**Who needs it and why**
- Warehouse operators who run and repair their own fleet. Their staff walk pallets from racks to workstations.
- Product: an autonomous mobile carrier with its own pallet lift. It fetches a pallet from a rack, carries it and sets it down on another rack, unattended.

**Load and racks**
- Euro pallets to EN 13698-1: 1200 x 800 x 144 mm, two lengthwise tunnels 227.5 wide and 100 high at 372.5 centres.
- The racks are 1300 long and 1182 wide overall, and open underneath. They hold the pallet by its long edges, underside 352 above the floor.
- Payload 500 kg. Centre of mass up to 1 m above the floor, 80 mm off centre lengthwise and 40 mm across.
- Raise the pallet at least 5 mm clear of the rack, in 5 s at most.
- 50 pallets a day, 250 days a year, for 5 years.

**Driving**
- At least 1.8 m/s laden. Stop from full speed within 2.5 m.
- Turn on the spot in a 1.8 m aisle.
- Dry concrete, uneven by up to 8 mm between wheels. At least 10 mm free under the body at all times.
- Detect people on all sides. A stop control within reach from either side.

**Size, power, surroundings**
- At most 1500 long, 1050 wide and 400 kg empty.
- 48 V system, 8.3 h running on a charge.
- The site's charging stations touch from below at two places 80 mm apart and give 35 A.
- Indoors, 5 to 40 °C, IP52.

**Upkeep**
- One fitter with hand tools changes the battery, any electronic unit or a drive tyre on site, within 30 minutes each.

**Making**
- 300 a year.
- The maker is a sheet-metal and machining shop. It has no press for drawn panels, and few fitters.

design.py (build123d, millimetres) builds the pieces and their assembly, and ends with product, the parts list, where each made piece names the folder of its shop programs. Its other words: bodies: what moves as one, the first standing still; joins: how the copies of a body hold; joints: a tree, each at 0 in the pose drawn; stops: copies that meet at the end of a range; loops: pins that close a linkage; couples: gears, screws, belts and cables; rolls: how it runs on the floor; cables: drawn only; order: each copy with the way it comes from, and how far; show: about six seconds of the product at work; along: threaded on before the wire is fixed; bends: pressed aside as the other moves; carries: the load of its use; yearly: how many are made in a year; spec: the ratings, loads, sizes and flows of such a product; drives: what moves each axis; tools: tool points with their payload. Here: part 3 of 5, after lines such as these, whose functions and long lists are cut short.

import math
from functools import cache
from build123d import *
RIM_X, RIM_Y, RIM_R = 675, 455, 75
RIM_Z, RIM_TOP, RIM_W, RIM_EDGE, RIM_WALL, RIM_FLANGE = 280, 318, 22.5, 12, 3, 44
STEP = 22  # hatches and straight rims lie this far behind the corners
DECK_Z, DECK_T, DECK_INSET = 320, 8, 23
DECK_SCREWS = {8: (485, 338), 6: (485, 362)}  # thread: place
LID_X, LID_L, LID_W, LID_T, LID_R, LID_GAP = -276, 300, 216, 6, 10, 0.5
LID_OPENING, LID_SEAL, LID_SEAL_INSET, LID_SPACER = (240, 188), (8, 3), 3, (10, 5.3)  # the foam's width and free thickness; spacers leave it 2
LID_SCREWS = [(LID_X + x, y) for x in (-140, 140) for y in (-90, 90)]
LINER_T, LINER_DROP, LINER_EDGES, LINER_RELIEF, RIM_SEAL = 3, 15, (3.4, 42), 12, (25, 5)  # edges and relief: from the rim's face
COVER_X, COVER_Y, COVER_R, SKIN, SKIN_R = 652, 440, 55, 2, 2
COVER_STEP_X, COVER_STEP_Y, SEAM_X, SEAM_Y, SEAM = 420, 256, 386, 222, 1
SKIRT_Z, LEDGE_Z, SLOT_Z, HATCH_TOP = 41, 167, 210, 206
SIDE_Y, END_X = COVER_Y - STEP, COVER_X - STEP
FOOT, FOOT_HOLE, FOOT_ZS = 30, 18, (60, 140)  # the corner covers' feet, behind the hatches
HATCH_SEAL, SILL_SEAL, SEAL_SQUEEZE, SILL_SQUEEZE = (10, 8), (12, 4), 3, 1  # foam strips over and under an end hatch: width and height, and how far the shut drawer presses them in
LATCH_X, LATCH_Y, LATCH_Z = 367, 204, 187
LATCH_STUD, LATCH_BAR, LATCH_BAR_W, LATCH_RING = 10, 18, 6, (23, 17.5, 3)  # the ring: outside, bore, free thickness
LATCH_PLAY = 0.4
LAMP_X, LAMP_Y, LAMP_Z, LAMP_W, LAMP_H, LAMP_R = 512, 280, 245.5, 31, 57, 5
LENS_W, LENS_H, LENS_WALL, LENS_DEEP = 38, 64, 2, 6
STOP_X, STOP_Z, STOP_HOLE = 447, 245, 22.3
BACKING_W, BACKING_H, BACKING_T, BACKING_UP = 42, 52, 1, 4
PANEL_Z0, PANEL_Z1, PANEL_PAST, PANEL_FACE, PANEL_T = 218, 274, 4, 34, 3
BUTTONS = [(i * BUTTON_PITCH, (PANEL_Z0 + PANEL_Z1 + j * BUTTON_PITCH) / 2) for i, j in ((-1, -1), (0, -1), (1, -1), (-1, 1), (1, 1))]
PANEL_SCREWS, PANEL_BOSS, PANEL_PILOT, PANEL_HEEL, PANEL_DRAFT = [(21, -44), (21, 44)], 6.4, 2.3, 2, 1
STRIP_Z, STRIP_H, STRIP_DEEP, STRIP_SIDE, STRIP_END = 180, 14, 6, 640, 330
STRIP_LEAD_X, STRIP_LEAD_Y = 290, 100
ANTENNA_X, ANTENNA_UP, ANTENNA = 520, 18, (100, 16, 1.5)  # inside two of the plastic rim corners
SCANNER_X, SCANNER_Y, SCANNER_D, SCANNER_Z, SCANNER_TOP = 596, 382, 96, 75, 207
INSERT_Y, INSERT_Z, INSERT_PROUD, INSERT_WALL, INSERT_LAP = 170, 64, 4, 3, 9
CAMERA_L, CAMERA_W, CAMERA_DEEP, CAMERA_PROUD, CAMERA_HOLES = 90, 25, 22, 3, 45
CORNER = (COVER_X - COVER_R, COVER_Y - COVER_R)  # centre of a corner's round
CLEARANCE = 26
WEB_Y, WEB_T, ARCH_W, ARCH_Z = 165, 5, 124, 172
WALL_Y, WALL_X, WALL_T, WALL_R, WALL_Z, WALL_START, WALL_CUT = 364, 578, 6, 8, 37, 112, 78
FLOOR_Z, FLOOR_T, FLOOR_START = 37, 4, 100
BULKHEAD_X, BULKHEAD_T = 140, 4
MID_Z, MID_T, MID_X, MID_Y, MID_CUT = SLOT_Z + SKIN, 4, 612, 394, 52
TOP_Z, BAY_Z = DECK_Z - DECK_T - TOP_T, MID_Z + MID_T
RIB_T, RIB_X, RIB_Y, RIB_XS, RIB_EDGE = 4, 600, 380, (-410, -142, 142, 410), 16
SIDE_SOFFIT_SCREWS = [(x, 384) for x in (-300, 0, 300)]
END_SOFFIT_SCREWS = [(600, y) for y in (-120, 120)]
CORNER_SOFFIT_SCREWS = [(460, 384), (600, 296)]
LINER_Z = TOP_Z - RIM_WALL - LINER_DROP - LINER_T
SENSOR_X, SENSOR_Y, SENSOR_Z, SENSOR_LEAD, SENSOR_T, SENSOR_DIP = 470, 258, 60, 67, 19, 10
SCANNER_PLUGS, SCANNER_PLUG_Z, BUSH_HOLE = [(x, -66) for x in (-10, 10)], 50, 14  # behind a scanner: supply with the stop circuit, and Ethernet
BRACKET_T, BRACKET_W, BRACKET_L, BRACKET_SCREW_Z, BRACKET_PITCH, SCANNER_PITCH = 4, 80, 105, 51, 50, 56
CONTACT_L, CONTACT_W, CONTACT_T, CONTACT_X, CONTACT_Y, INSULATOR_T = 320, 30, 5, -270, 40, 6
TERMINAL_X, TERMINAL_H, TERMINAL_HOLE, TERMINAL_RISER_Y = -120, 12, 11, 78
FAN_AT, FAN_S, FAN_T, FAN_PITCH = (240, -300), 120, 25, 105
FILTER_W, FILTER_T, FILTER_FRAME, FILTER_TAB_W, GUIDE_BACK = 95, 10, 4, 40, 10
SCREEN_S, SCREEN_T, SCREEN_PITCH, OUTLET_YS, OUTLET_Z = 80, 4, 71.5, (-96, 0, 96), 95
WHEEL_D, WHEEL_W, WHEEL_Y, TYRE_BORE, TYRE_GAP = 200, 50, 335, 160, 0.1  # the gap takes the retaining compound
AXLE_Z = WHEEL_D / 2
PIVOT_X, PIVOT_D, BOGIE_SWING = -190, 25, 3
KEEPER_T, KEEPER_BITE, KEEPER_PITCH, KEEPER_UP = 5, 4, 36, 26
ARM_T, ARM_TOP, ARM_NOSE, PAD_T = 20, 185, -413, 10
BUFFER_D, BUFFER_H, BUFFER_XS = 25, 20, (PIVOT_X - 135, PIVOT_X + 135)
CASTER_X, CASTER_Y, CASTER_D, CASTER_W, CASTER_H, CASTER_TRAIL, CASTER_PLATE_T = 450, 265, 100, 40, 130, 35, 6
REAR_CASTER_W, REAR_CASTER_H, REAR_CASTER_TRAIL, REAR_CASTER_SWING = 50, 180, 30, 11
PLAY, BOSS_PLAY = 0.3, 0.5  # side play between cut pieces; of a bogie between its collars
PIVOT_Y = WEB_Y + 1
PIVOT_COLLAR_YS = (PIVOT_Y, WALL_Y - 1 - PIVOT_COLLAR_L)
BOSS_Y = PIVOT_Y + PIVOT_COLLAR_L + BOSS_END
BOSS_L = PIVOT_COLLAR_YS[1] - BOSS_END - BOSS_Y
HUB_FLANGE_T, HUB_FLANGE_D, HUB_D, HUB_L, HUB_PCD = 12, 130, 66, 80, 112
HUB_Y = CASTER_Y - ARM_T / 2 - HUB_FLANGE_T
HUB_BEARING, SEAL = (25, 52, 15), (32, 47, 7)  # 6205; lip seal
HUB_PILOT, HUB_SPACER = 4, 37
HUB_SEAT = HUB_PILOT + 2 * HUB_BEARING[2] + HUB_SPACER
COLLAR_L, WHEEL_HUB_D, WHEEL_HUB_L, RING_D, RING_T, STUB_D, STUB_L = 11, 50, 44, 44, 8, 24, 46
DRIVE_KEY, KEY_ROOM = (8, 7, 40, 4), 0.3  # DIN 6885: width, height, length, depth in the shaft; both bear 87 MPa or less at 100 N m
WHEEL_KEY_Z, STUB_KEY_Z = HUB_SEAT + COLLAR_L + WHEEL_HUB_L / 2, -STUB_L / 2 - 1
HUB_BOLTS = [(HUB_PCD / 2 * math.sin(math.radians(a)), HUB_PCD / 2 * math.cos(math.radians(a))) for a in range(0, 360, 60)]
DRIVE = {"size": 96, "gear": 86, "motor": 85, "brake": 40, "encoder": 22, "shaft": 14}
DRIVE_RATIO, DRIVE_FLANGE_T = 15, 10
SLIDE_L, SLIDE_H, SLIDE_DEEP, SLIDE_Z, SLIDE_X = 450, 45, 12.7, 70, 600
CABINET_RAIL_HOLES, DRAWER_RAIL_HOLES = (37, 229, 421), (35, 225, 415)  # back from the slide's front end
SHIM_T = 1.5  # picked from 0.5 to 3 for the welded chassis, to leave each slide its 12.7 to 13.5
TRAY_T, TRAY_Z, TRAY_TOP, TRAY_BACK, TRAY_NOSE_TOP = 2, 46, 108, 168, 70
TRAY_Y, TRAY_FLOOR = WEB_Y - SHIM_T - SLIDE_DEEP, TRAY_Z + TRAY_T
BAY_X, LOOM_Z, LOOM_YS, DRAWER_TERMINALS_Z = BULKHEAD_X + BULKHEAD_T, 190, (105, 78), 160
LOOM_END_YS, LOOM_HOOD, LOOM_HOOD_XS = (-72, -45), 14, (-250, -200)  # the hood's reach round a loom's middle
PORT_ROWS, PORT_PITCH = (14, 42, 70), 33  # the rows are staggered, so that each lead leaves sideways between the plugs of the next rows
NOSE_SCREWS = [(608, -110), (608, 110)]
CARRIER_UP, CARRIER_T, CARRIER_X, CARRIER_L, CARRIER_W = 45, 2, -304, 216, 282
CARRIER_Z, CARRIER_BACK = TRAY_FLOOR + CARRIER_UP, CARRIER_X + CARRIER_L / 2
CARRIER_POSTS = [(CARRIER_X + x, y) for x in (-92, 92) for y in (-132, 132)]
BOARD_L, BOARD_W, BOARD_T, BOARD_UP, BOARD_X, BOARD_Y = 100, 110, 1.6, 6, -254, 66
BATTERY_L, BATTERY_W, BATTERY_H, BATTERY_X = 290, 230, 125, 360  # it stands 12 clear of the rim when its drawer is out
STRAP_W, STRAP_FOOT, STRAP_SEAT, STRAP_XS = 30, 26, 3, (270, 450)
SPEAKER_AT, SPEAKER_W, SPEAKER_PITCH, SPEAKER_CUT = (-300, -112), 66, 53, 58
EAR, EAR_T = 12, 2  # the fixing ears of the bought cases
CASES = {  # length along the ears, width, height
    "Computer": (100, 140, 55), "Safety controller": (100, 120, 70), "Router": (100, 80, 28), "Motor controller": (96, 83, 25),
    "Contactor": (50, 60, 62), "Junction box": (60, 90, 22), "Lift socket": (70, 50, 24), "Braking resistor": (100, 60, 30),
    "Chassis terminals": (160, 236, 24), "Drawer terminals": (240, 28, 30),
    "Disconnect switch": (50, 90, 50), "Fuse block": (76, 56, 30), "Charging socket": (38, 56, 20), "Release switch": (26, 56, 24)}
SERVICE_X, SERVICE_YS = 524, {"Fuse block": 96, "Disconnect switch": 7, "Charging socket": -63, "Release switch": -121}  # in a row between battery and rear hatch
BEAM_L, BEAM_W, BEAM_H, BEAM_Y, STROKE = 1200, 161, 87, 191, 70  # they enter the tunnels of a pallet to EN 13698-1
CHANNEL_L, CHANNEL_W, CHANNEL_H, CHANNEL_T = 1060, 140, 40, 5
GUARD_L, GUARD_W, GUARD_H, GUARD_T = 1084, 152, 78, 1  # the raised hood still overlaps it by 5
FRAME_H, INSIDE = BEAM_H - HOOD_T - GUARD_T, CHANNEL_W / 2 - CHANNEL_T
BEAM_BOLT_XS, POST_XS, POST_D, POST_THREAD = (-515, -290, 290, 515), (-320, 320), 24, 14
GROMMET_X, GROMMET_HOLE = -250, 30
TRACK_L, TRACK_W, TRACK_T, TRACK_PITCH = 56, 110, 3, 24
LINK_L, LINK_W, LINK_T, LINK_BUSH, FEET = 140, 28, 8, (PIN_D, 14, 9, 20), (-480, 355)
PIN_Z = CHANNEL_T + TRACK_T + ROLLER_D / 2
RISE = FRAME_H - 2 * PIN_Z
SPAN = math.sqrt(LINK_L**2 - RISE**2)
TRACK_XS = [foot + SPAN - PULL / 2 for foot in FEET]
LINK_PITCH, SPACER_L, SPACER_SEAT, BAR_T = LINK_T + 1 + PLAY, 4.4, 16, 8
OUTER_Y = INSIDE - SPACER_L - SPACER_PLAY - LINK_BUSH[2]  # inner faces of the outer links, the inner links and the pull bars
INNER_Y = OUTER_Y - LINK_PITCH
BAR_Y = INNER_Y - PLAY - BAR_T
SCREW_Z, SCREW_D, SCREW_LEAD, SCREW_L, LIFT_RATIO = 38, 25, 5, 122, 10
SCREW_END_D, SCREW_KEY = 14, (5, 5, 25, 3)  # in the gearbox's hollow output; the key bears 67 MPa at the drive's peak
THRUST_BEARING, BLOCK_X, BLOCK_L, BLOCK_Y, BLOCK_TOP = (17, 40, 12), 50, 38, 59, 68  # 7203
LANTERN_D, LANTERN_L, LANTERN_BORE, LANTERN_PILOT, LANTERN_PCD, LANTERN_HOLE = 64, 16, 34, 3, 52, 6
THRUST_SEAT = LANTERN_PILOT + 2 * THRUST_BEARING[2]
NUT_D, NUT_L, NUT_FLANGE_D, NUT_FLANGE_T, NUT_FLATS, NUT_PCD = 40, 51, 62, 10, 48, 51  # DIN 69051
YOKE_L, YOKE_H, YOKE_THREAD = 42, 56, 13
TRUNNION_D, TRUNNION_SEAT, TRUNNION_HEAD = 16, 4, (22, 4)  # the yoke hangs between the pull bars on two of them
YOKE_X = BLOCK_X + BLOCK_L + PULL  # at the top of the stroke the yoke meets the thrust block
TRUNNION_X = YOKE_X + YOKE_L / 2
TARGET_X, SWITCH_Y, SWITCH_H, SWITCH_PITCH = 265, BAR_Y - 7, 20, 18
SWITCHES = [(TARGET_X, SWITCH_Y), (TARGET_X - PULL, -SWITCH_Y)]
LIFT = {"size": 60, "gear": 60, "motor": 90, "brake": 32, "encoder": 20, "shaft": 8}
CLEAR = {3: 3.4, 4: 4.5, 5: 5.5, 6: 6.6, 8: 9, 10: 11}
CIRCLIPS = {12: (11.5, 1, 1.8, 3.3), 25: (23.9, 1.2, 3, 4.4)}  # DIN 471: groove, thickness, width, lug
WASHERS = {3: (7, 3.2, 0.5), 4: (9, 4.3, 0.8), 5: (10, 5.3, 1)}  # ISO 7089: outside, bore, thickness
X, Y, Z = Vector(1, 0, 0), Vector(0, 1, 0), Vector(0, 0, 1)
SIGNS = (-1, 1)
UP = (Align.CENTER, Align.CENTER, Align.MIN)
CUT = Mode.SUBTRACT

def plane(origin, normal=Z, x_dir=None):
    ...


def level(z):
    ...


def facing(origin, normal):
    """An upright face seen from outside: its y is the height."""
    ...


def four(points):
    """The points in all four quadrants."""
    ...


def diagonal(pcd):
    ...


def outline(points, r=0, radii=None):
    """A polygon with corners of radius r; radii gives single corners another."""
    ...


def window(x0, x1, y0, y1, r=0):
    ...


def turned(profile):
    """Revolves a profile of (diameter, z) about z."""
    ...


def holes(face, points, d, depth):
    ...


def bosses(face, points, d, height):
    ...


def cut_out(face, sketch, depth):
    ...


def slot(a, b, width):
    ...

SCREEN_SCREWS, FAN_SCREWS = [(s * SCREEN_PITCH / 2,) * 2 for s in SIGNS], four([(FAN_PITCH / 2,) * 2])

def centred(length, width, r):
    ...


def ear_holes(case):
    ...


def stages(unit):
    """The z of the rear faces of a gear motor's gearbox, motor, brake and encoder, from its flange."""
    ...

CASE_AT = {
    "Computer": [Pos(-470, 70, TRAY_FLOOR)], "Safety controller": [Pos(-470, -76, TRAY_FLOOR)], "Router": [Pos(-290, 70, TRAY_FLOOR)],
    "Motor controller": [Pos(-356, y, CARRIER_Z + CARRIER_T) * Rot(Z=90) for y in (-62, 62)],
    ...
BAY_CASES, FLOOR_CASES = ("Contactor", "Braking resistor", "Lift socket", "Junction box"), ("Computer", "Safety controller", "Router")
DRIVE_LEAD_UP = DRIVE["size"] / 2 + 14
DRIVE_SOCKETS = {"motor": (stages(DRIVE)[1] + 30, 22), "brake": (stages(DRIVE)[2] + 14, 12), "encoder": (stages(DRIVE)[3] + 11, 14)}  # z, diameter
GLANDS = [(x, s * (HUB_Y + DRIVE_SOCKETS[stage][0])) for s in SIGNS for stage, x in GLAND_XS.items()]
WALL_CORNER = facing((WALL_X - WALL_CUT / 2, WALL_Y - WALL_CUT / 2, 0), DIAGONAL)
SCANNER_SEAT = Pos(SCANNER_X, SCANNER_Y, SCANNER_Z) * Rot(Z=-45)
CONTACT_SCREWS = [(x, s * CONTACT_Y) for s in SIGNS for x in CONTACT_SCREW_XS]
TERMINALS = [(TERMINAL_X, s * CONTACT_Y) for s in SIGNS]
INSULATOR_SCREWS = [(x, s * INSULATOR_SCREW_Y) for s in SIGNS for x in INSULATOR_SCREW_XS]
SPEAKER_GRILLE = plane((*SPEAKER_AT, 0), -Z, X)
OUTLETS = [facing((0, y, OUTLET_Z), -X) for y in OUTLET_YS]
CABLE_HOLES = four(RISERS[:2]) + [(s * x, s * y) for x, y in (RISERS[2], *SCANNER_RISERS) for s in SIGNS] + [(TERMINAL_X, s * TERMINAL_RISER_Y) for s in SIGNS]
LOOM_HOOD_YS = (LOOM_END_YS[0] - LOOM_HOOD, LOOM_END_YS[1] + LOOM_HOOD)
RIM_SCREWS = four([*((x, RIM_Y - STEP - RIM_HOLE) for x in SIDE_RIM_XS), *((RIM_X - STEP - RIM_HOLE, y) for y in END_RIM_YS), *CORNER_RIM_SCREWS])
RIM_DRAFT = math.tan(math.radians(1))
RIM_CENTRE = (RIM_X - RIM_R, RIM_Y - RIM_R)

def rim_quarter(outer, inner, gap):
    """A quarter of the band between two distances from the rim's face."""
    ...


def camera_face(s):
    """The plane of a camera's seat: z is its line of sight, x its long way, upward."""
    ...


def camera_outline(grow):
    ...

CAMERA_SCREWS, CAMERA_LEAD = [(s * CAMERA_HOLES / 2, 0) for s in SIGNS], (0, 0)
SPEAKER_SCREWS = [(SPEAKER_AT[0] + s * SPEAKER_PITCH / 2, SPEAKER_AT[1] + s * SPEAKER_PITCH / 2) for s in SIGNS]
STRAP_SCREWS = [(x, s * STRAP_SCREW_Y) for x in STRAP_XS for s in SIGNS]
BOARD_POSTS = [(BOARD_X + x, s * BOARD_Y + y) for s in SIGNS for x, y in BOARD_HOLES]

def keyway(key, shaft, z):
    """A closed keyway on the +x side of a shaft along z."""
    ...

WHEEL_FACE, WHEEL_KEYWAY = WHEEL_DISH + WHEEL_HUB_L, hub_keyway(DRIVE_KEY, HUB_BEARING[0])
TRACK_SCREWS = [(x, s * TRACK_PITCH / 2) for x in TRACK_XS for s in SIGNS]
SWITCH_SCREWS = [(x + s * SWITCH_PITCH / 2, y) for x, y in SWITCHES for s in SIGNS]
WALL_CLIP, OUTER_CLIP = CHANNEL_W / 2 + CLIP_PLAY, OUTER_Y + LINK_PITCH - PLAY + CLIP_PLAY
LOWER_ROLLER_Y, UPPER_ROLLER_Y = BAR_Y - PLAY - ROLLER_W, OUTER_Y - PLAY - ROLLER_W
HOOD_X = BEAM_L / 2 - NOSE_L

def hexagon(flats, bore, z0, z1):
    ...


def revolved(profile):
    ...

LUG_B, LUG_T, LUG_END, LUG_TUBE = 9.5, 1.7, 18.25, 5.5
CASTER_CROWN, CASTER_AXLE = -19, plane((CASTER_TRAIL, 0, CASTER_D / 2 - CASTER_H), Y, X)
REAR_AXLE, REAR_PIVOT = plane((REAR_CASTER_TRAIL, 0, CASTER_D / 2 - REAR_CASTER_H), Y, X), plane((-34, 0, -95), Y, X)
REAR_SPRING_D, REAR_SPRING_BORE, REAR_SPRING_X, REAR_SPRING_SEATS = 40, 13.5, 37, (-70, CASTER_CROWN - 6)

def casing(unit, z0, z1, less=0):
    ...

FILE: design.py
def sockets(unit, stage):
    """An angled plug socket on top of the wheel's gear motor."""
    if unit is DRIVE:
        z, d = DRIVE_SOCKETS[stage]
        bosses(plane((DRIVE_LEAD_UP + 12, 0, z), -X), [(0, 0)], d, 42)


def make_stator(unit):
    gear, motor, *_ = stages(unit)
    with BuildPart() as stator:
        casing(unit, motor, gear)
        sockets(unit, "motor")
        holes(level(gear - 12), [(0, 0)], 0.52 * unit["size"] + 1, gear - motor - 24)
        holes(level(gear), [(0, 0)], unit["shaft"] + 0.06, gear - motor)  # the rotor's bearings
    return stator.part


def make_rotor(unit):
    """Sun pinion, magnets, brake disc and encoder disc on one shaft."""
    gear, motor, brake, encoder = stages(unit)
    d, size = unit["shaft"], unit["size"]
    profile = [(0, gear / 2 - 7), (d, gear / 2 - 7)]
    for disc, z0, z1 in ((0.52 * size, gear - 12.1, motor + 12.1), (0.7 * size, motor - 7, motor - 11), (0.5 * size, brake - 6, brake - 8)):
        profile += [(d, z0), (disc, z0), (disc, z1), (d, z1)]
    return revolved(profile[:-1] + [(0, brake - 8)])


def make_brake(unit):
    _, motor, brake, _ = stages(unit)
    with BuildPart() as body:
        casing(unit, brake, motor, 6)
        sockets(unit, "brake")
        holes(level(motor - 6.8), [(0, 0)], 0.7 * unit["size"] + 2, 4.4)
        holes(level(motor), [(0, 0)], unit["shaft"] + 2, motor - brake)
    return body.part


LIFT_SOCKETS = [(-13, 0), (13, 0)]


def make_encoder(unit):
    *_, brake, encoder = stages(unit)
    with BuildPart() as body:
        casing(unit, encoder, brake, 10)
        sockets(unit, "encoder")
        holes(level(brake), [(0, 0)], 0.5 * unit["size"] + 3, 12)
        if unit is LIFT:
            bosses(level(encoder - 6), LIFT_SOCKETS, 14, 6)
    return body.part


JOURNAL_L, DRIVE_END_L, LOCK_NUT_L, SCREW_KEY_Z = 36, 37, 10, -58.5


def make_ball_screw():
    """z = 0 is the shoulder that seats on the bearings."""
    journal, d, end = THRUST_BEARING[0], SCREW_END_D - 0.02, -JOURNAL_L - DRIVE_END_L
    with BuildPart() as screw:
        turned([(0, end), (d - 1, end), (d, end + 0.5), (d, -JOURNAL_L), (journal, -JOURNAL_L), (journal, 0), (SCREW_D, 0), (SCREW_D, SCREW_L - 1), (SCREW_D - 2, SCREW_L), (0, SCREW_L)])
        keyway(SCREW_KEY, SCREW_END_D, SCREW_KEY_Z)
    return screw.part


def make_ball_nut():
    """z = 0 is the flange's seat."""
    with BuildPart() as nut:
        turned([(SCREW_D + 0.1, NUT_FLANGE_T - NUT_L), (NUT_D - 0.03, NUT_FLANGE_T - NUT_L), (NUT_D - 0.03, 0), (NUT_FLANGE_D, 0), (NUT_FLANGE_D, NUT_FLANGE_T), (SCREW_D + 0.1, NUT_FLANGE_T)])
        Box(2 * NUT_FLANGE_D, NUT_FLATS, 2 * NUT_L, mode=Mode.INTERSECT)
        holes(level(NUT_FLANGE_T), diagonal(NUT_PCD), CLEAR[6], NUT_FLANGE_T)
    return nut.part


def make_lock_nut():
    with BuildPart() as nut:
        turned([(THRUST_BEARING[0], 0), (28, 0), (28, LOCK_NUT_L - 1.5), (24, LOCK_NUT_L), (THRUST_BEARING[0], LOCK_NUT_L)])
        with PolarLocations(14, 4):
            Box(4, 4, 2 * LOCK_NUT_L, mode=CUT)
    return nut.part


def make_end_switch():
    with BuildPart() as switch:
        extrude(window(-13, 13, -5, 5, 1), amount=SWITCH_H)
        holes(level(SWITCH_H), [(s * SWITCH_PITCH / 2, 0) for s in SIGNS], CLEAR[3], SWITCH_H)
    return switch.part


LATCH_SEAT = LATCH_RING[2] - 0.35


def make_latch():
    """A quarter-turn stud for a screwdriver; its cross bar stands upright behind the chassis wall, drawn on by a rubber ring under the head."""
    # the bar's ramps and the retainer that keeps the stud in its hatch are left out
    grip, outer, bore, half, lug = SKIN + WALL_T, LATCH_RING[0], LATCH_RING[1] + 0.5, (LATCH_BAR - LATCH_BAR_W) / 2, (LATCH_BAR_W + LATCH_PLAY) / 2
    with BuildPart() as latch:
        turned([(0, -grip), (LATCH_STUD, -grip), (LATCH_STUD, 0.5), (bore, 0.5), (bore, LATCH_SEAT), (outer + 1, LATCH_SEAT), (outer + 1, 0.5), (26, 0.5), (26, 3), (21, 5.5), (0, 5.5)])
        extrude(level(-grip) * slot((0, -half), (0, half), LATCH_BAR_W), amount=-4)
        extrude(level(0.5) * window(-lug, lug, 0, 8), amount=PLAY - SKIN - 0.5)  # the lug that stops it in the hatch, shut and open
        cut_out(level(5.5), window(-1.2, 1.2, -14, 14), 2)
    return latch.part


STOP_PANEL = SKIN + BACKING_T


def make_stop_body():
    return revolved([(0, -13), (22, -13), (22, 0), (29.5, 0), (29.5, 10), (27.5, 11), (18.3, 11), (18.3, 4), (0, 4)])


def make_stop_head():
    with BuildPart() as head:
        turned([(0, 10), (18, 10), (18, 19), (31, 19), (31, 35), (0, 35)])
        fillet(head.edges().sort_by(Axis.Z)[-1], 2.5)
    return head.part


def make_stop_contacts():
    with BuildPart() as blocks:
        extrude(level(-13) * window(-14.5, 14.5, -14.5, 14.5, 2), amount=-6)
        for s in SIGNS:
            extrude(level(-19) * window(s * 0.2, s * 10, -19, 19), amount=-28)
    return blocks.part


def make_button_body():
    return revolved([(0, -30), (17, -30), (17, -16), (19, -16), (19, 0), (23, 0), (23, 1.2), (21.4, 2), (14.7, 2), (14.7, -1), (16, -1), (16, -4), (0, -4)])


def make_button_cap():
    return revolved([(0, -4), (6, -4), (6, -2), (15.8, -2), (15.8, -1), (14.5, -1), (14.5, 2), (14, 2.3), (0, 2.3)])


def make_scanner_body():
    """y points out through the corner."""
    height, r = LEDGE_Z + 1 - SCANNER_Z, SCANNER_D / 2
    with BuildPart() as body:
        Cylinder(r, height, align=UP)
        extrude(window(-r + 4, r - 4, -r, 0, 8), amount=height)
        extrude(level(SCANNER_PLUG_Z) * window(-20, 20, SCANNER_PLUGS[0][1] - 8, 4 - r, 3), amount=-30)  # the system plug
        bosses(level(SCANNER_PLUG_Z), SCANNER_PLUGS, 13, SOCKET_H)
        holes(plane((0, 0, 0), -Z, X), [(s * SCANNER_PITCH / 2, 0) for s in SIGNS], 5, 10)
    return body.part


def make_scanner_window():
    height = SCANNER_TOP - LEDGE_Z - 1
    return revolved([(0, 0), (SCANNER_D, 0), (SCANNER_D, 7), (SCANNER_D - 8, 20), (SCANNER_D - 24, height - 5), (SCANNER_D - 24, height), (0, height)])


def make_camera_body():
    with BuildPart() as body:
        extrude(camera_outline(0), amount=-CAMERA_DEEP)
        cut_out(level(0), camera_outline(-2.5), 1.5)
        for x, d in ((33, 6), (16, 9), (-11, 13), (-33, 10)):  # colour camera, two infrared cameras and the projector
            bosses(level(-1.5), [(x, 0)], d, 1.5)
        holes(plane((0, 0, -CAMERA_DEEP), -Z, X), CAMERA_SCREWS, 3, 6)
    return body.part


def make_camera_window():
    with BuildPart() as glass:
        extrude(level(-1.5) * camera_outline(-2.5), amount=1.2)
        for x, d in ((33, 6), (16, 9), (-11, 13), (-33, 10)):
            holes(level(0), [(x, 0)], d, 2)
    return glass.part


def make_proximity_sensor():
    """Its eye, at the lower end, looks out under the skirt and meets the floor some 165 beyond the rim."""
    eye = SENSOR_T - 10 * math.tan(math.radians(SENSOR_DIP))
    with BuildPart() as sensor:
        extrude(Plane.YZ * outline([(8, 0), (8, SENSOR_T), (-12, SENSOR_T), (-22, eye), (-22, 0)]), amount=10, both=True)
        holes(level(SENSOR_T), [(0, 0)], CLEAR[4], SENSOR_T)
    return sensor.part


def make_antenna():
    with BuildPart() as antenna:
        Box(*ANTENNA, align=UP)
    return antenna.part


def make_led_strip(length):
    with BuildPart() as strip:
        Box(length - 4, 8, 2, align=UP)
    return strip.part


SLIDE_T, SLIDE_BALL, MIDDLE_RAIL_H, DRAWER_RAIL_H = 1.2, 3.5, 37.4, 29.8


def slide_rail(height, web, lip, turned_in, back, front):
    """The cabinet rail's back lies on z = 0 with its front end at x = 0; the drawer opens to +x."""
    half, inward = height / 2, math.copysign(SLIDE_T, lip - web)
    extrude(Plane.YZ.offset(back) * window(-half, half, web, lip), amount=front - back, dir=X)
    cut_out(Plane.YZ.offset(front), window(SLIDE_T - half, half - SLIDE_T, web + inward, lip - inward), SLIDE_L)
    cut_out(Plane.YZ.offset(front), window(SLIDE_T + turned_in - half, half - SLIDE_T - turned_in, web + inward, lip + inward), SLIDE_L)


def ball_rows(outer, inner):
    return [(s * (outer + inner - 2 * SLIDE_T) / 4, 7.6) for s in SIGNS]


def make_cabinet_rail():
    with BuildPart() as rail:
        slide_rail(SLIDE_H, 0, SLIDE_DEEP - 1.8, 1.5, -SLIDE_L, 0)
        holes(Plane.YZ.offset(-0.02 * SLIDE_L), ball_rows(SLIDE_H, MIDDLE_RAIL_H), SLIDE_BALL + 0.1, SLIDE_L)  # the tracks' ends stop the balls
        extrude(window(-SLIDE_L, SLIDE_T - SLIDE_L, -SLIDE_H / 6, SLIDE_H / 6), amount=SLIDE_DEEP - 3)  # the stop at the back
        holes(level(SLIDE_T), [(-x, 0) for x in CABINET_RAIL_HOLES], CLEAR[4], SLIDE_T)
    return rail.part


def make_middle_rail():
    with BuildPart() as rail:
        slide_rail(MIDDLE_RAIL_H, 3.4, SLIDE_DEEP - 1.4, 1.5, 3 - SLIDE_L, -1)
        holes(level(SLIDE_DEEP), [(-x, 0) for x in CABINET_RAIL_HOLES], 10, SLIDE_DEEP)  # the cabinet rail's screws pass here
        bosses(Plane.YZ.offset(-0.96 * SLIDE_L), ball_rows(SLIDE_H, MIDDLE_RAIL_H), SLIDE_BALL, 0.44 * SLIDE_L)
        bosses(Plane.YZ.offset(-0.48 * SLIDE_L), ball_rows(MIDDLE_RAIL_H, DRAWER_RAIL_H), SLIDE_BALL, 0.44 * SLIDE_L)
    return rail.part


def make_drawer_rail():
    with BuildPart() as rail:
        slide_rail(DRAWER_RAIL_H, SLIDE_DEEP, 5.2, 0, 3 - SLIDE_L, 0)
        holes(Plane.YZ, ball_rows(MIDDLE_RAIL_H, DRAWER_RAIL_H), SLIDE_BALL + 0.1, SLIDE_L)
        holes(level(SLIDE_DEEP), [(-x, 0) for x in DRAWER_RAIL_HOLES], CLEAR[4], SLIDE_T)
    return rail.part


def make_low_head_screw():
    with BuildPart() as screw:
        turned([(0, -8), (3.2, -8), (4, -7.6), (4, 0), (8, 0), (8, 1.5), (0, 1.5)])
        add(hexagon(2, 0.1, 0, 1.5), mode=CUT)
    return screw.part


def on_top(case, points):
    return [((x, y, CASES[case][2]), (0, 0, 1)) for x, y in points]


SOCKET_H = 5
SOCKETS = {  # place and way of each plug socket of a case
    "Computer": on_top("Computer", [(x, y) for x in (-30, 30) for y in (-50, -25, 0, 25, 50)]),
    "Safety controller": on_top("Safety controller", [(x, y) for x in (-32, 0, 32) for y in (-45, -22, 0, 22, 45)]),
    "Router": [((x, -40, 14), (0, -1, 0)) for x in (36, 12, -12, -36)] + [((50, y, 14), (1, 0, 0)) for y in (-24, 0)],
    "Motor controller": on_top("Motor controller", [(x, y) for x in (-36, -12, 12, 36) for y in (-27, 0, 27)]),
    "Contactor": [((x, s * 30, z), (0, s, 0)) for s in SIGNS for x, z in ((-12, 35), (12, 35), (0, 52))],
    "Junction box": on_top("Junction box", [(x, y) for x in (-20, 0, 20) for y in (-33, -11, 11, 33)]),
    "Lift socket": on_top("Lift socket", [(x, y) for x in (-22, 0, 22) for y in (-12, 12)]),
    "Braking resistor": [((x, -30, 22), (0, -1, 0)) for x in (-30, 0)],  # the element, and its thermal switch
    "Disconnect switch": on_top("Disconnect switch", [(-13, 33), (13, 33)]),
    "Fuse block": on_top("Fuse block", [(x, y) for x in (-28, 0, 28) for y in (-18, 0, 18)]),
    "Charging socket": on_top("Charging socket", [(-9, 18), (9, 18)]),
    "Release switch": on_top("Release switch", [(0, 18)]),
    "Chassis terminals": on_top("Chassis terminals", [(s * row, PORT_PITCH * (k + (n - 1) / 3)) for s in SIGNS for n, row in enumerate(PORT_ROWS) for k in range(-3, 4)]),
    "Drawer terminals": on_top("Drawer terminals", [(x, y) for y in (-7, 7) for x in (-98, -74, -50, -26, 0, 26, 50, 74, 98)]) + [((x, -14, 15), (0, -1, 0)) for x in range(-99, 100, 22)]}
KNOBS = {"Disconnect switch": (30, -23), "Release switch": (22, -9)}  # diameter and place; the leads keep a finger's room round and over them

def make_case(case):
    length, width, height = CASES[case]
    with BuildPart() as unit:
        extrude(window(-length / 2, length / 2, -width / 2, width / 2, 4), amount=height)
        extrude(window(-length / 2 - EAR, length / 2 + EAR, -width / 2, width / 2, 3), amount=EAR_T)
        holes(level(EAR_T), ear_holes(case), CLEAR[4], EAR_T)
        for place, way in SOCKETS[case]:
            bosses(plane(place, way), [(0, 0)], 13, SOCKET_H)
        if case == "Computer":  # cooling fins
            for x in range(-16, 17, 8):
                cut_out(level(height), window(x - 2, x + 2, -width / 2, width / 2), 12)
        if case in KNOBS:
            d, y = KNOBS[case]
            bosses(level(height), [(0, y)], d, 8)
            extrude(level(height + 8) * slot((5 - d / 2, y), (d / 2 - 5, y), 8), amount=14)
        if case == "Charging socket":  # its mouth and two pins
            cut_out(level(height), window(-15, 15, -20, 0, 3), 14)
            bosses(level(height - 14), [(-7, -10), (7, -10)], 5, 10)
        if case == "Drawer terminals":  # the hood that takes the looms
            extrude(window(-LOOM_YS[0] - LOOM_HOOD, LOOM_HOOD - LOOM_YS[1], 0, LOOM_Z - DRAWER_TERMINALS_Z + LOOM_HOOD, 4), amount=height)
        if case == "Chassis terminals":  # the same
            extrude(window(*LOOM_HOOD_YS, *(LID_X - x for x in LOOM_HOOD_XS), 4), amount=BAY_Z - LOOM_Z + LOOM_HOOD, dir=-Z)
    return unit.part


BATTERY_PLUG_Z, BATTERY_PLUGS = 102, (-94, 96, 50)  # on the rear face: plus, minus and data


def make_battery():
    with BuildPart() as battery:
        Box(BATTERY_L, BATTERY_W, BATTERY_H, align=UP)
        for x in STRAP_XS:
            cut_out(level(BATTERY_H), window(x - BATTERY_X - STRAP_W / 2 - PLAY, x - BATTERY_X + STRAP_W / 2 + PLAY, -BATTERY_W, BATTERY_W), STRAP_SEAT)
        fillet([e for e in battery.edges().filter_by(Axis.X) if e.center().Z > 0], 2.5)
        cut_out(level(BATTERY_H), window(-40, 40, -60, 60, 10), 36)  # the carrying handle bridges this hollow
        extrude(level(BATTERY_H) * window(-10, 10, -60, 60), amount=-10)
        bosses(Plane.YZ.offset(BATTERY_L / 2), [(y, BATTERY_PLUG_Z) for y in BATTERY_PLUGS], 13, SOCKET_H)
    return battery.part


def make_speaker():
    """It lies face down."""
    with BuildPart() as speaker:
        extrude(window(-SPEAKER_W / 2, SPEAKER_W / 2, -SPEAKER_W / 2, SPEAKER_W / 2, 6), amount=2)
        turned([(0, 2), (61, 2), (36, 19), (45, 19), (45, 33), (0, 33)])
        Cone(28, 8, 13, align=UP, mode=CUT)
        holes(level(2), four([(SPEAKER_PITCH / 2,) * 2]), 3.6, 2)
    return speaker.part


def make_fan():
    with BuildPart() as fan:
        extrude(window(-FAN_S / 2, FAN_S / 2, -FAN_S / 2, FAN_S / 2, 4), amount=FAN_T)
        holes(level(FAN_T), [(0, 0)], FAN_S - 4, FAN_T)
        holes(level(FAN_T), FAN_SCREWS, CLEAR[4], FAN_T)
        Cylinder(21, FAN_T - 1, align=UP)
        with PolarLocations(39, 3):  # struts
            Box(40, 4, 3, align=UP)
        with Locations((0, 0, 13)):
            with PolarLocations(37, 7):
                Box(36, 22, 1.2, rotation=(45, 0, 0))
        with BuildSketch(level(FAN_T)):  # the finger guard
            for r in range(52, 21, -6):
                Circle(r + 0.8)
                Circle(r - 0.8, mode=CUT)
            Rectangle(FAN_S - 2, 2)
            Rectangle(2, FAN_S - 2)
        extrude(amount=-1.6)
    return fan.part


def make_fan_filter():
    """A frame with foam lips round the mat. Its tab reaches to the upper side cover, which keeps it in."""
    # the mat's pleats are left out
    tip = SKIN + PLAY - SIDE_Y - FAN_AT[1]
    with BuildPart() as frame:
        extrude(centred(FILTER_W, FAN_S, 2), amount=FILTER_T)
        for z in (1, FILTER_T):
            cut_out(level(z), centred(FILTER_W - 2 * FILTER_FRAME, FAN_S - 2 * FILTER_FRAME, 2), 1)
        extrude(level(FILTER_T) * window(-FILTER_TAB_W / 2, FILTER_TAB_W / 2, tip, FILTER_FRAME - FAN_S / 2, 2), amount=-2)
        holes(level(FILTER_T), [(0, tip + FILTER_TAB_W / 2)], 24, 2)
    return frame.part


def make_vent_screen():
    """A frame with wire mesh across it, which lets air and sound out."""
    with BuildPart() as frame:
        extrude(centred(SCREEN_S, SCREEN_S, 4), amount=SCREEN_T)
        for z in (1.5, SCREEN_T):
            holes(level(z), [(0, 0)], SCREEN_S - 6, 1.5)
        holes(level(SCREEN_T), four(SCREEN_SCREWS), CLEAR[4], SCREEN_T)
    return frame.part


def make_rim_standoff():
    """It holds the rim by its shoulder, and the liner hangs on it."""
    with BuildPart() as standoff:
        add(hexagon(8, 5, 0, LINER_DROP))
        turned([(0, -10), (4, -10), (5, -9.5), (5, LINER_DROP - 10), (0, LINER_DROP - 10)])
    return standoff.part


def make_rim_seal():
    with BuildPart() as seal:
        extrude(rim_quarter(RIM_WALL, RIM_WALL + RIM_SEAL[0], 0), amount=RIM_SEAL[1])
    return seal.part


def make_lid_seal():
    length, width = (size + 2 * LID_SEAL_INSET for size in LID_OPENING)
    with BuildPart() as seal:
        extrude(centred(length + 2 * LID_SEAL[0], width + 2 * LID_SEAL[0], 6 + LID_SEAL[0]), amount=LID_SEAL[1])
        cut_out(level(LID_SEAL[1]), centred(length, width, 6), LID_SEAL[1])
    return seal.part


def make_foam_strip(length, width, height):
    with BuildPart() as strip:
        Box(length, width, height, align=UP)
    return strip.part


# ================================================================ where each copy stands
def at(origin, normal=Z, x_dir=None):
    return plane(origin, normal, x_dir).location


def on(face, points):
    return [face.location * Pos(*p) for p in points]


def each(frames, places):
    return [frame * place for frame in frames for place in places]


def from_below(z, points):
    return [at((x, y, z), -Z, X) for x, y in points]


HALF_TURNS = [Rot(Z=180), Rot(Z=0)]  # the scanners' corners, front left and rear right; and the two of the other hand
FLIP = Rot(X=180)
CORNERS = [(-1, -1), (1, 1), (-1, 1), (1, -1)]
SIDES = [Rot(Z=180), Rot(Z=0)]  # what faces +y, turned to the left and the right side
ENDS = [Rot(Z=90), Rot(Z=-90)]  # the same, turned to the front and the rear
BEAM_SEATS = [Pos(0, s * BEAM_Y, DECK_Z) for s in SIGNS]
BEAMS = each(BEAM_SEATS, [Pos(Z=GUARD_T)])
OVER = Pos(0, 0, FRAME_H) * FLIP  # the upper channel on the lower one
HUBS = [at((0, s * HUB_Y, AXLE_Z), s * Y, Z) for s in SIGNS]
WHEELS = each(HUBS, [Pos(Z=WHEEL_Y - WHEEL_W / 2 - HUB_Y)])
CASTERS, REAR_CASTERS = ([Pos(x, s * CASTER_Y, z) for s in SIGNS] for x, z in ((-CASTER_X, CASTER_H), (CASTER_X, REAR_CASTER_H)))
SCISSORS = each(BEAMS, [Pos(X=foot) for foot in FEET])
ACTUATORS = each(BEAMS, [at((0, 0, SCREW_Z), X, Y)])
LIFT_MOTORS = each(ACTUATORS, [Pos(Z=BLOCK_X - LANTERN_L)])
SCREW_SHOULDER = BLOCK_X + THRUST_SEAT
SCANNERS = each(HALF_TURNS, [SCANNER_SEAT])
BRACKETS = each(HALF_TURNS, [Pos(WALL_CORNER.origin) * Rot(Z=-45)])
PANEL = Pos(CORNER[0], -CORNER[1]) * Rot(Z=-45)
STOPS = [facing((i * STOP_X, j * (COVER_Y + BACKING_T), STOP_Z), j * Y).location for i, j in CORNERS]
LAMPS = [facing(*p).location for i, j in CORNERS for p in (((i * LAMP_X, j * (COVER_Y - SKIN), LAMP_Z), j * Y), ((i * (COVER_X - SKIN), j * LAMP_Y, LAMP_Z), i * X))]
SENSORS = [facing(*p).location for i, j in CORNERS for p in (((i * SENSOR_X, j * WALL_Y, SENSOR_Z), j * Y), ((i * WALL_X, j * SENSOR_Y, SENSOR_Z), i * X))]
PUSH_BUTTONS = each([PANEL], on(Plane.YZ.offset(PANEL_FACE), BUTTONS))
CAMERAS = [camera_face(s).offset(CAMERA_PROUD).location for s in SIGNS]
SLIDES = [at((i * SLIDE_X, j * (WEB_Y - SHIM_T), SLIDE_Z), -j * Y, i * X) for i in SIGNS for j in SIGNS]
SIDE_STRIPS = each(SIDES, [facing((0, WALL_Y + SKIN, STRIP_Z), Y).location])
END_STRIPS = each(ENDS, [facing((0, WALL_X + SKIN, STRIP_Z), Y).location])
LATCHES = [latch for turns, wall, x in ((SIDES, WALL_Y, LATCH_X), (ENDS, WALL_X, LATCH_Y)) for latch in each(turns, on(facing((0, wall + SKIN, 0), Y), [(s * x, LATCH_Z) for s in SIGNS]))]
FILTER, FAN = Pos(*FAN_AT, BAY_Z), Pos(*FAN_AT, BAY_Z + FILTER_T)
SCREENS = [*(Pos(X=-BAY_X) * face.location for face in OUTLETS), Pos(Z=FLOOR_Z) * SPEAKER_GRILLE.location]
TRUNNIONS = each(BEAMS, [at((TRUNNION_X, s * (BAR_Y - TRUNNION_SEAT), SCREW_Z), s * Y, X) for s in SIGNS])
LUG_Z = CLEARANCE + CONTACT_T + TERMINAL_H
DRAWER_CASES = (*FLOOR_CASES, "Motor controller", "Drawer terminals", *SERVICE_YS)
ON_FLOOR, ON_CARRIER, ON_FLANGE, IN_REAR = slice(0, 6), slice(6, 10), slice(10, 12), slice(12, None)  # their screws and nuts
BOARD_Z = CARRIER_Z + CARRIER_T + BOARD_UP
UPPER_PIN, CENTRE_PIN, LOWER_AXLE, UPPER_AXLE, LOWER_PIN = (0, PIN_Z + RISE), (SPAN / 2, PIN_Z + RISE / 2), (SPAN, PIN_Z), (SPAN, PIN_Z + RISE), (0, PIN_Z)


def across(point, y, x_dir=X):
    """On a scissor's pin, y from the middle on both sides, facing outward."""
    return each(SCISSORS, [at((point[0], s * y, point[1]), s * Y, x_dir) for s in SIGNS])


def through(point):
    return each(SCISSORS, [at((point[0], 0, point[1]), Y, X)])


def turned_over(z, t=SKIN):
    """A flat plate of the covers, for the corners of the other hand."""
    return each(HALF_TURNS, [Pos(Z=z + t) * FLIP])


def in_corners(z, t):
    return each(HALF_TURNS, [Pos(Z=z)]) + turned_over(z, t)


def ear_screws(*cases):
    return [place * Pos(*p, EAR_T) for case in cases for place in CASE_AT[case] for p in ear_holes(case)]


LINKS = across(LOWER_PIN, OUTER_Y, (SPAN, 0, RISE)) + across(UPPER_PIN, INNER_Y, (SPAN, 0, -RISE))
PLACES = {
    "Web": [Pos(Y=-WEB_Y - WEB_T), Pos(Y=WEB_Y)],
    "Wheelhouse wall": HALF_TURNS,
    "Wheelhouse wall mirrored": HALF_TURNS,
    "Front floor": [Pos(Z=FLOOR_Z)],
    "Rear floor": [Pos(Z=FLOOR_Z)],
    "Bulkhead": [Pos(X=-BAY_X)],
    "Rear bulkhead": [Pos(X=BULKHEAD_X)],
    "Pivot collar": [at((PIVOT_X, s * y, AXLE_Z), s * Y, Z) for y in PIVOT_COLLAR_YS for s in SIGNS],
    "Wheel cap": [Pos(0, s * WHEEL_Y, BAY_Z) for s in SIGNS],
    "Caster bridge": [REAR_CASTERS[0] * Pos(Z=PAD_T) * FLIP, REAR_CASTERS[1]],
    "Middle plate": [Pos(Z=MID_Z)],
    "Long rib": [Pos(0, s * (WEB_Y + WEB_T / 2), BAY_Z) for s in SIGNS],
    "Cross rib": [Pos(x, 0, BAY_Z) * Rot(Z=90) for x in RIB_XS],
    "Top plate": [Pos(Z=TOP_Z)],
    "Deck": [Pos(Z=DECK_Z - DECK_T)],
    "Deck lid": [Pos(Z=DECK_Z - LID_T)],
    "Lid seal": [Pos(LID_X, 0, DECK_Z - DECK_T)],
    "Lid spacer": on(level(DECK_Z - DECK_T), LID_SCREWS),
    "Rim corner": each(HALF_TURNS, [Pos(*RIM_CENTRE, RIM_Z)]),
    "Rim corner mirrored": each(HALF_TURNS, [Pos(RIM_CENTRE[0], -RIM_CENTRE[1], RIM_Z)]),
    "Antenna": each(HALF_TURNS, [at((ANTENNA_X, RIM_WALL + ANTENNA_UP * RIM_DRAFT - RIM_Y, RIM_Z + ANTENNA_UP), (0, 1, -RIM_DRAFT), X)]),
    "Side rim": each(SIDES, [Pos(0, RIM_Y - STEP, RIM_Z)]),
    "End rim": each(ENDS, [Pos(0, RIM_X - STEP, RIM_Z)]),
    "Rim standoff": from_below(TOP_Z - RIM_WALL, RIM_SCREWS),
    "Rim liner": in_corners(LINER_Z, LINER_T),
    "Rim seal": in_corners(LINER_Z - RIM_SEAL[1], RIM_SEAL[1]),
    "Hatch seal": each(ENDS, [Pos(0, WALL_X + SEAL_SQUEEZE - HATCH_SEAL[0] / 2, MID_Z - HATCH_SEAL[1])]),
    "Sill seal": each(ENDS, [Pos(0, WALL_X - SILL_SQUEEZE + SILL_SEAL[0] / 2, SKIRT_Z - SILL_SEAL[1])]),
    "Lower band": HALF_TURNS,
    "Lower band mirrored": HALF_TURNS,
    "Scanner ledge": each(HALF_TURNS, [Pos(Z=LEDGE_Z - SKIN)]),
    "Ledge": turned_over(LEDGE_Z - SKIN),
    "Upper band": HALF_TURNS,
    "Upper band mirrored": HALF_TURNS[:1],
    "Panel band": HALF_TURNS[1:],
    "Soffit": each(HALF_TURNS, [Pos(Z=SLOT_Z)]) + turned_over(SLOT_Z)[:1],
    "Panel soffit": turned_over(SLOT_Z)[1:],
    "Control panel": [PANEL],
    "Upper side cover": SIDES,
    "Upper end cover": ENDS,
    "Side hatch": SIDES,
    "Front hatch": ENDS[:1],
    "Light rail": ENDS[:1],
    "Rear hatch": ENDS[1:],
    "Camera insert": [Pos()],
    "Signal lens": LAMPS,
    "Lamp board": each(LAMPS, [Pos(Z=-LENS_DEEP - BOARD_T)]),
    "Stop backing": each(STOPS, [Pos(Z=-BACKING_T)]),
    "Side diffuser": SIDE_STRIPS,
    "End diffuser": END_STRIPS,
    "Side LED strip": SIDE_STRIPS,
    "End LED strip": END_STRIPS,
    "Scanner bracket": BRACKETS,
    "Charging contact": [Pos(0, s * CONTACT_Y, CLEARANCE) for s in SIGNS],
    "Insulator": [Pos(Z=CLEARANCE + CONTACT_T)],
    "Contact washer": on(level(FLOOR_Z), CONTACT_SCREWS),
    "Contact nut": on(level(FLOOR_Z + WASHERS[5][2]), CONTACT_SCREWS),
    "Terminal nut": on(level(LUG_Z + LUG_T), TERMINALS),
    "Terminal post": on(level(CLEARANCE + CONTACT_T), TERMINALS),
    "Cable lug": [at((TERMINAL_X, s * CONTACT_Y, LUG_Z), Z, s * Y) for s in SIGNS],
    "Electronics drawer": [Pos()],
    "Battery drawer": [Pos()],
    "Carrier plate": [Pos(Z=CARRIER_Z)],
    "Carrier post": on(level(TRAY_FLOOR), CARRIER_POSTS),
    "Board standoff": on(level(CARRIER_Z), BOARD_POSTS),
    "Hatch standoff": from_below(TRAY_FLOOR, [(s * x, y) for s in SIGNS for x, y in NOSE_SCREWS]),
    "Power board": [Pos(BOARD_X, -BOARD_Y, BOARD_Z)],
    "Light board": [Pos(BOARD_X, BOARD_Y, BOARD_Z)],
    "Battery": [Pos(BATTERY_X, 0, TRAY_FLOOR)],
    "Battery strap": [Pos(x, 0, TRAY_FLOOR) for x in STRAP_XS],
    "Strap nut": from_below(TRAY_Z, STRAP_SCREWS),
    "Loudspeaker": [Pos(*SPEAKER_AT, TRAY_FLOOR)],
    "Fan": [FAN],
    **dict.fromkeys(("Filter guide", "Fan filter"), [FILTER]),
    "Vent screen": SCREENS,
    "Cable gland": on(level(BAY_Z), GLANDS),
    "Rail shim": each(SLIDES, [Pos(Z=-SHIM_T)]),
    **dict.fromkeys(("Cabinet rail", "Middle rail", "Drawer rail"), SLIDES),
    "Cabinet rail screw": each(SLIDES, [Pos(-x, 0, SLIDE_T) for x in CABINET_RAIL_HOLES]),
    "Rail nut": each(SLIDES, [Pos(-x, 0, SLIDE_DEEP + TRAY_T) for x in DRAWER_RAIL_HOLES]),
    "Case nut": each(ear_screws(*DRAWER_CASES), from_below(-EAR_T - TRAY_T, [(0, 0)])),
    "Speaker nut": from_below(TRAY_Z, SPEAKER_SCREWS),
    **CASE_AT,
    "Hatch latch": LATCHES,
    "Latch ring": LATCHES,
    **dict.fromkeys(("Stop button body", "Stop button head", "Stop button nut", "Stop button contacts"), STOPS),
    **dict.fromkeys(("Push button body", "Push button cap", "Push button nut"), PUSH_BUTTONS),
    "Laser scanner body": SCANNERS,
    "Laser scanner window": each(SCANNERS, [Pos(Z=LEDGE_Z + 1 - SCANNER_Z)]),
    "Depth camera body": CAMERAS,
    "Depth camera window": CAMERAS,
    "Proximity sensor": SENSORS,
    "Cable bush": on(level(BAY_Z), CABLE_HOLES) + each(SENSORS, from_below(-WALL_T, [(0, SENSOR_LEAD)])) + each(SIDE_STRIPS, from_below(-SKIN - WALL_T, [(-STRIP_LEAD_X, 0)])),
    "Bogie arm": [at((0, s * CASTER_Y + ARM_T / 2, AXLE_Z), -Y, X) for s in SIGNS],
    "Caster pad": CASTERS,
    "Pivot boss": [at((PIVOT_X, s * BOSS_Y, AXLE_Z), s * Y, Z) for s in SIGNS],
    "Pivot bush": [at((PIVOT_X, s * y, AXLE_Z), s * way * Y, Z) for s in SIGNS for y, way in ((BOSS_Y, -1), (BOSS_Y + BOSS_L, 1))],
    "Pivot pin": [at((PIVOT_X, s * PIVOT_Y, AXLE_Z), s * Y, Z) for s in SIGNS],
    "Keeper": [facing((PIVOT_X, s * WALL_Y, AXLE_Z), s * Y).location for s in SIGNS],
    "Bogie buffer": from_below(MID_Z, [(x, s * CASTER_Y) for s in SIGNS for x in BUFFER_XS]),
    "Buffer nut": on(level(BAY_Z), [(x, s * CASTER_Y) for s in SIGNS for x in BUFFER_XS]),
    **dict.fromkeys(("Hub housing", "Wheel axle", "Wheel gearbox", "Wheel gearbox output", "Wheel motor stator", "Wheel motor rotor", "Wheel brake", "Wheel encoder"), HUBS),
    **dict.fromkeys(("Hub bearing inner ring", "Hub bearing outer ring"), each(HUBS, [Pos(Z=HUB_PILOT), Pos(Z=HUB_SEAT - HUB_BEARING[2])])),
    **dict.fromkeys(("Inner spacer", "Outer spacer"), each(HUBS, [Pos(Z=HUB_PILOT + HUB_BEARING[2])])),
    "Hub seal": each(HUBS, [Pos(Z=HUB_L - SEAL[2])]),
    "Axle circlip": each(HUBS, [Pos(Z=HUB_PILOT - CIRCLIPS[25][1])]),
    "Wheel key": each(HUBS, [at((HUB_BEARING[0] / 2 - DRIVE_KEY[3], 0, WHEEL_KEY_Z), X, Z)]),
    "Gearbox key": each(HUBS, [at((STUB_D / 2 - DRIVE_KEY[3], 0, STUB_KEY_Z), X, Z)]),
    "Wheel centre": WHEELS,
    "Tyre": WHEELS,
    "Wheel ring": each(WHEELS, [Pos(Z=WHEEL_FACE)]),
    "Caster plate": CASTERS,
    "Caster fork": CASTERS,
    "Caster wheel": each(CASTERS, [CASTER_AXLE.location]),
    **dict.fromkeys(("Rear caster plate", "Rear caster fork", "Rear caster link"), REAR_CASTERS),
    "Rear caster spring": each(REAR_CASTERS, [Pos(X=REAR_SPRING_X)]),
    "Rear caster wheel": each(REAR_CASTERS, [REAR_AXLE.location]),
    "Lift guard": BEAM_SEATS,
    "Guard nose": each(BEAM_SEATS, [turn * Pos(X=GUARD_L / 2) for turn in HALF_TURNS]),
    "Lower channel": BEAMS,
    "Upper channel": each(BEAMS, [OVER]),
    "Track plate": each(BEAMS + each(BEAMS, [OVER]), [Pos(x, 0, CHANNEL_T) for x in TRACK_XS]),
    "Track washer": each(BEAMS + each(BEAMS, [OVER]), on(level(CHANNEL_T + TRACK_T), TRACK_SCREWS)),
    "Switch washer": each(BEAMS, on(level(CHANNEL_T + SWITCH_H), SWITCH_SCREWS)),
    "Rest post": each(BEAMS, [Pos(x, 0, CHANNEL_T) for x in POST_XS]),
    "Grommet": each(BEAMS, [Pos(X=GROMMET_X)]),
    "End switch": each(BEAMS, on(level(CHANNEL_T), SWITCHES)),
    "Scissor link": LINKS,
    "Link bush": each(LINKS, [Pos(x, 0, LINK_T) for x in (0, LINK_L / 2, LINK_L)]),
    "Fixed pin": through(LOWER_PIN) + through(UPPER_PIN),
    "Centre axle": through(CENTRE_PIN),
    "Lower axle": through(LOWER_AXLE),
    "Upper axle": through(UPPER_AXLE),
    "Short spacer": across(LOWER_PIN, INSIDE),
    "Long spacer": across(UPPER_PIN, INSIDE),
    "Pin circlip": across(LOWER_PIN, WALL_CLIP) + across(UPPER_PIN, WALL_CLIP) + across(CENTRE_PIN, OUTER_CLIP) + across(LOWER_AXLE, OUTER_Y) + across(UPPER_AXLE, OUTER_CLIP),
    **dict.fromkeys(("Track roller inner ring", "Track roller outer ring"), across(LOWER_AXLE, LOWER_ROLLER_Y) + across(UPPER_AXLE, UPPER_ROLLER_Y)),
    "Pull bar": each(BEAMS, [at((0, y, PIN_Z), -Y, X) for y in (-BAR_Y, BAR_Y + BAR_T)]),
    "Thrust block": each(ACTUATORS, [Pos(Z=BLOCK_X)]),
    "Nut yoke": each(ACTUATORS, [Pos(Z=YOKE_X)]),
    "Ball nut": each(ACTUATORS, [Pos(Z=YOKE_X + YOKE_L)]),
    "Ball screw": each(ACTUATORS, [Pos(Z=SCREW_SHOULDER)]),
    **dict.fromkeys(("Thrust bearing inner ring", "Thrust bearing outer ring"), each(ACTUATORS, [Pos(Z=SCREW_SHOULDER - k * THRUST_BEARING[2]) for k in (1, 2)])),
    "Lock nut": each(ACTUATORS, [Pos(Z=BLOCK_X + LANTERN_PILOT - LOCK_NUT_L)]),
    "Screw key": each(ACTUATORS, [at((SCREW_END_D / 2 - SCREW_KEY[3], 0, SCREW_SHOULDER + SCREW_KEY_Z), X, Z)]),
    "Trunnion": TRUNNIONS,
    **dict.fromkeys(("Lantern", "Lift gearbox", "Lift gearbox output", "Lift motor stator", "Lift motor rotor", "Lift brake", "Lift encoder"), LIFT_MOTORS),
    "Hood": BEAM_SEATS,
    "Hood nose": each(BEAM_SEATS, [turn * Pos(X=HOOD_X) for turn in HALF_TURNS]),
}


# All screws of running gear, lift and charging contacts go in with medium threadlocker.
SCREWS = {  # standard and places
    "Deck screw": ("ISO10642 M8x16", on(level(DECK_Z), four([DECK_SCREWS[8]]))),
    "Small deck screw": ("ISO10642 M6x16", on(level(DECK_Z), four([DECK_SCREWS[6]]))),
    "Lid screw": ("ISO10642 M5x16", on(level(DECK_Z), LID_SCREWS)),
    "Rim screw": ("ISO7380 M5x10", from_below(LINER_Z, RIM_SCREWS)),
    "Soffit screw": ("ISO7380 M4x6", from_below(SLOT_Z, four(SIDE_SOFFIT_SCREWS + END_SOFFIT_SCREWS + CORNER_SOFFIT_SCREWS))),
    "Cover screw": ("ISO7380 M5x8", [at(*p) for i, j in CORNERS for z in FOOT_ZS for p in (((i * (SEAM_X - FOOT_HOLE), j * (WALL_Y + SKIN), z), j * Y), ((i * (WALL_X + SKIN), j * (SEAM_Y - FOOT_HOLE), z), i * X))]),
    "Panel screw": ("TAPPING 2.9x9.5", each([PANEL], from_below(SLOT_Z, PANEL_SCREWS))),
    "Camera screw": ("ISO7380 M3x8", each(CAMERAS, from_below(-CAMERA_DEEP - INSERT_WALL, CAMERA_SCREWS))),
    "Sensor screw": ("ISO7380 M4x25", each(SENSORS, [Pos(Z=SENSOR_T)])),
    "Bracket screw": ("ISO7380 M6x10", each(HALF_TURNS, on(WALL_CORNER.offset(BRACKET_T), [(s * BRACKET_PITCH / 2, BRACKET_SCREW_Z) for s in SIGNS]))),
    "Scanner screw": ("ISO7380 M5x12", each(SCANNERS, from_below(-BRACKET_T, [(s * SCANNER_PITCH / 2, 0) for s in SIGNS]))),
    "Contact screw": ("ISO10642 M5x16", from_below(CLEARANCE, CONTACT_SCREWS)),
    "Terminal screw": ("ISO10642 M5x25", from_below(CLEARANCE, TERMINALS)),
    "Insulator screw": ("ISO7380 M4x10", from_below(CLEARANCE + CONTACT_T, INSULATOR_SCREWS)),
    "Bay screw": ("ISO7380 M4x6", ear_screws(*BAY_CASES)),
    "Case screw": ("ISO7380 M4x6", ear_screws(*DRAWER_CASES)),
    "Speaker screw": ("ISO7380 M3x6", on(level(TRAY_FLOOR + 2), SPEAKER_SCREWS)),
    "Fan screw": ("ISO7380 M4x40", each([FAN], on(level(FAN_T), FAN_SCREWS))),
    "Screen screw": ("ISO7380 M4x8", each(SCREENS, on(level(SCREEN_T), SCREEN_SCREWS))),
    "Post screw": ("ISO7380 M4x8", from_below(TRAY_Z, CARRIER_POSTS) + on(level(CARRIER_Z + CARRIER_T), CARRIER_POSTS)),
    "Board screw": ("ISO7380 M3x6", on(level(BOARD_Z + BOARD_T), BOARD_POSTS)),
    "Strap screw": ("ISO7380 M5x8", on(level(TRAY_FLOOR + TRAY_T), STRAP_SCREWS)),
    "Hatch screw": ("ISO7380 M5x8", from_below(SKIRT_Z, [(s * x, y) for s in SIGNS for x, y in NOSE_SCREWS])),
    "Drawer rail screw": ("ISO7380 M4x6", each(SLIDES, from_below(SLIDE_DEEP - SLIDE_T, [(-x, 0) for x in DRAWER_RAIL_HOLES]))),
    "Socket screw": ("ISO7380 M4x6", ear_screws("Chassis terminals")),
    "Keeper screw": ("ISO4762 M6x12", each(PLACES["Keeper"], on(level(KEEPER_T), [(s * KEEPER_PITCH / 2, KEEPER_UP) for s in SIGNS]))),

    "Hub bolt": ("ISO4762 M8x40", each(HUBS, from_below(-DRIVE_FLANGE_T, HUB_BOLTS))),
    "Wheel screw": ("ISO10642 M8x20", each(PLACES["Wheel ring"], [Pos(Z=RING_T)])),
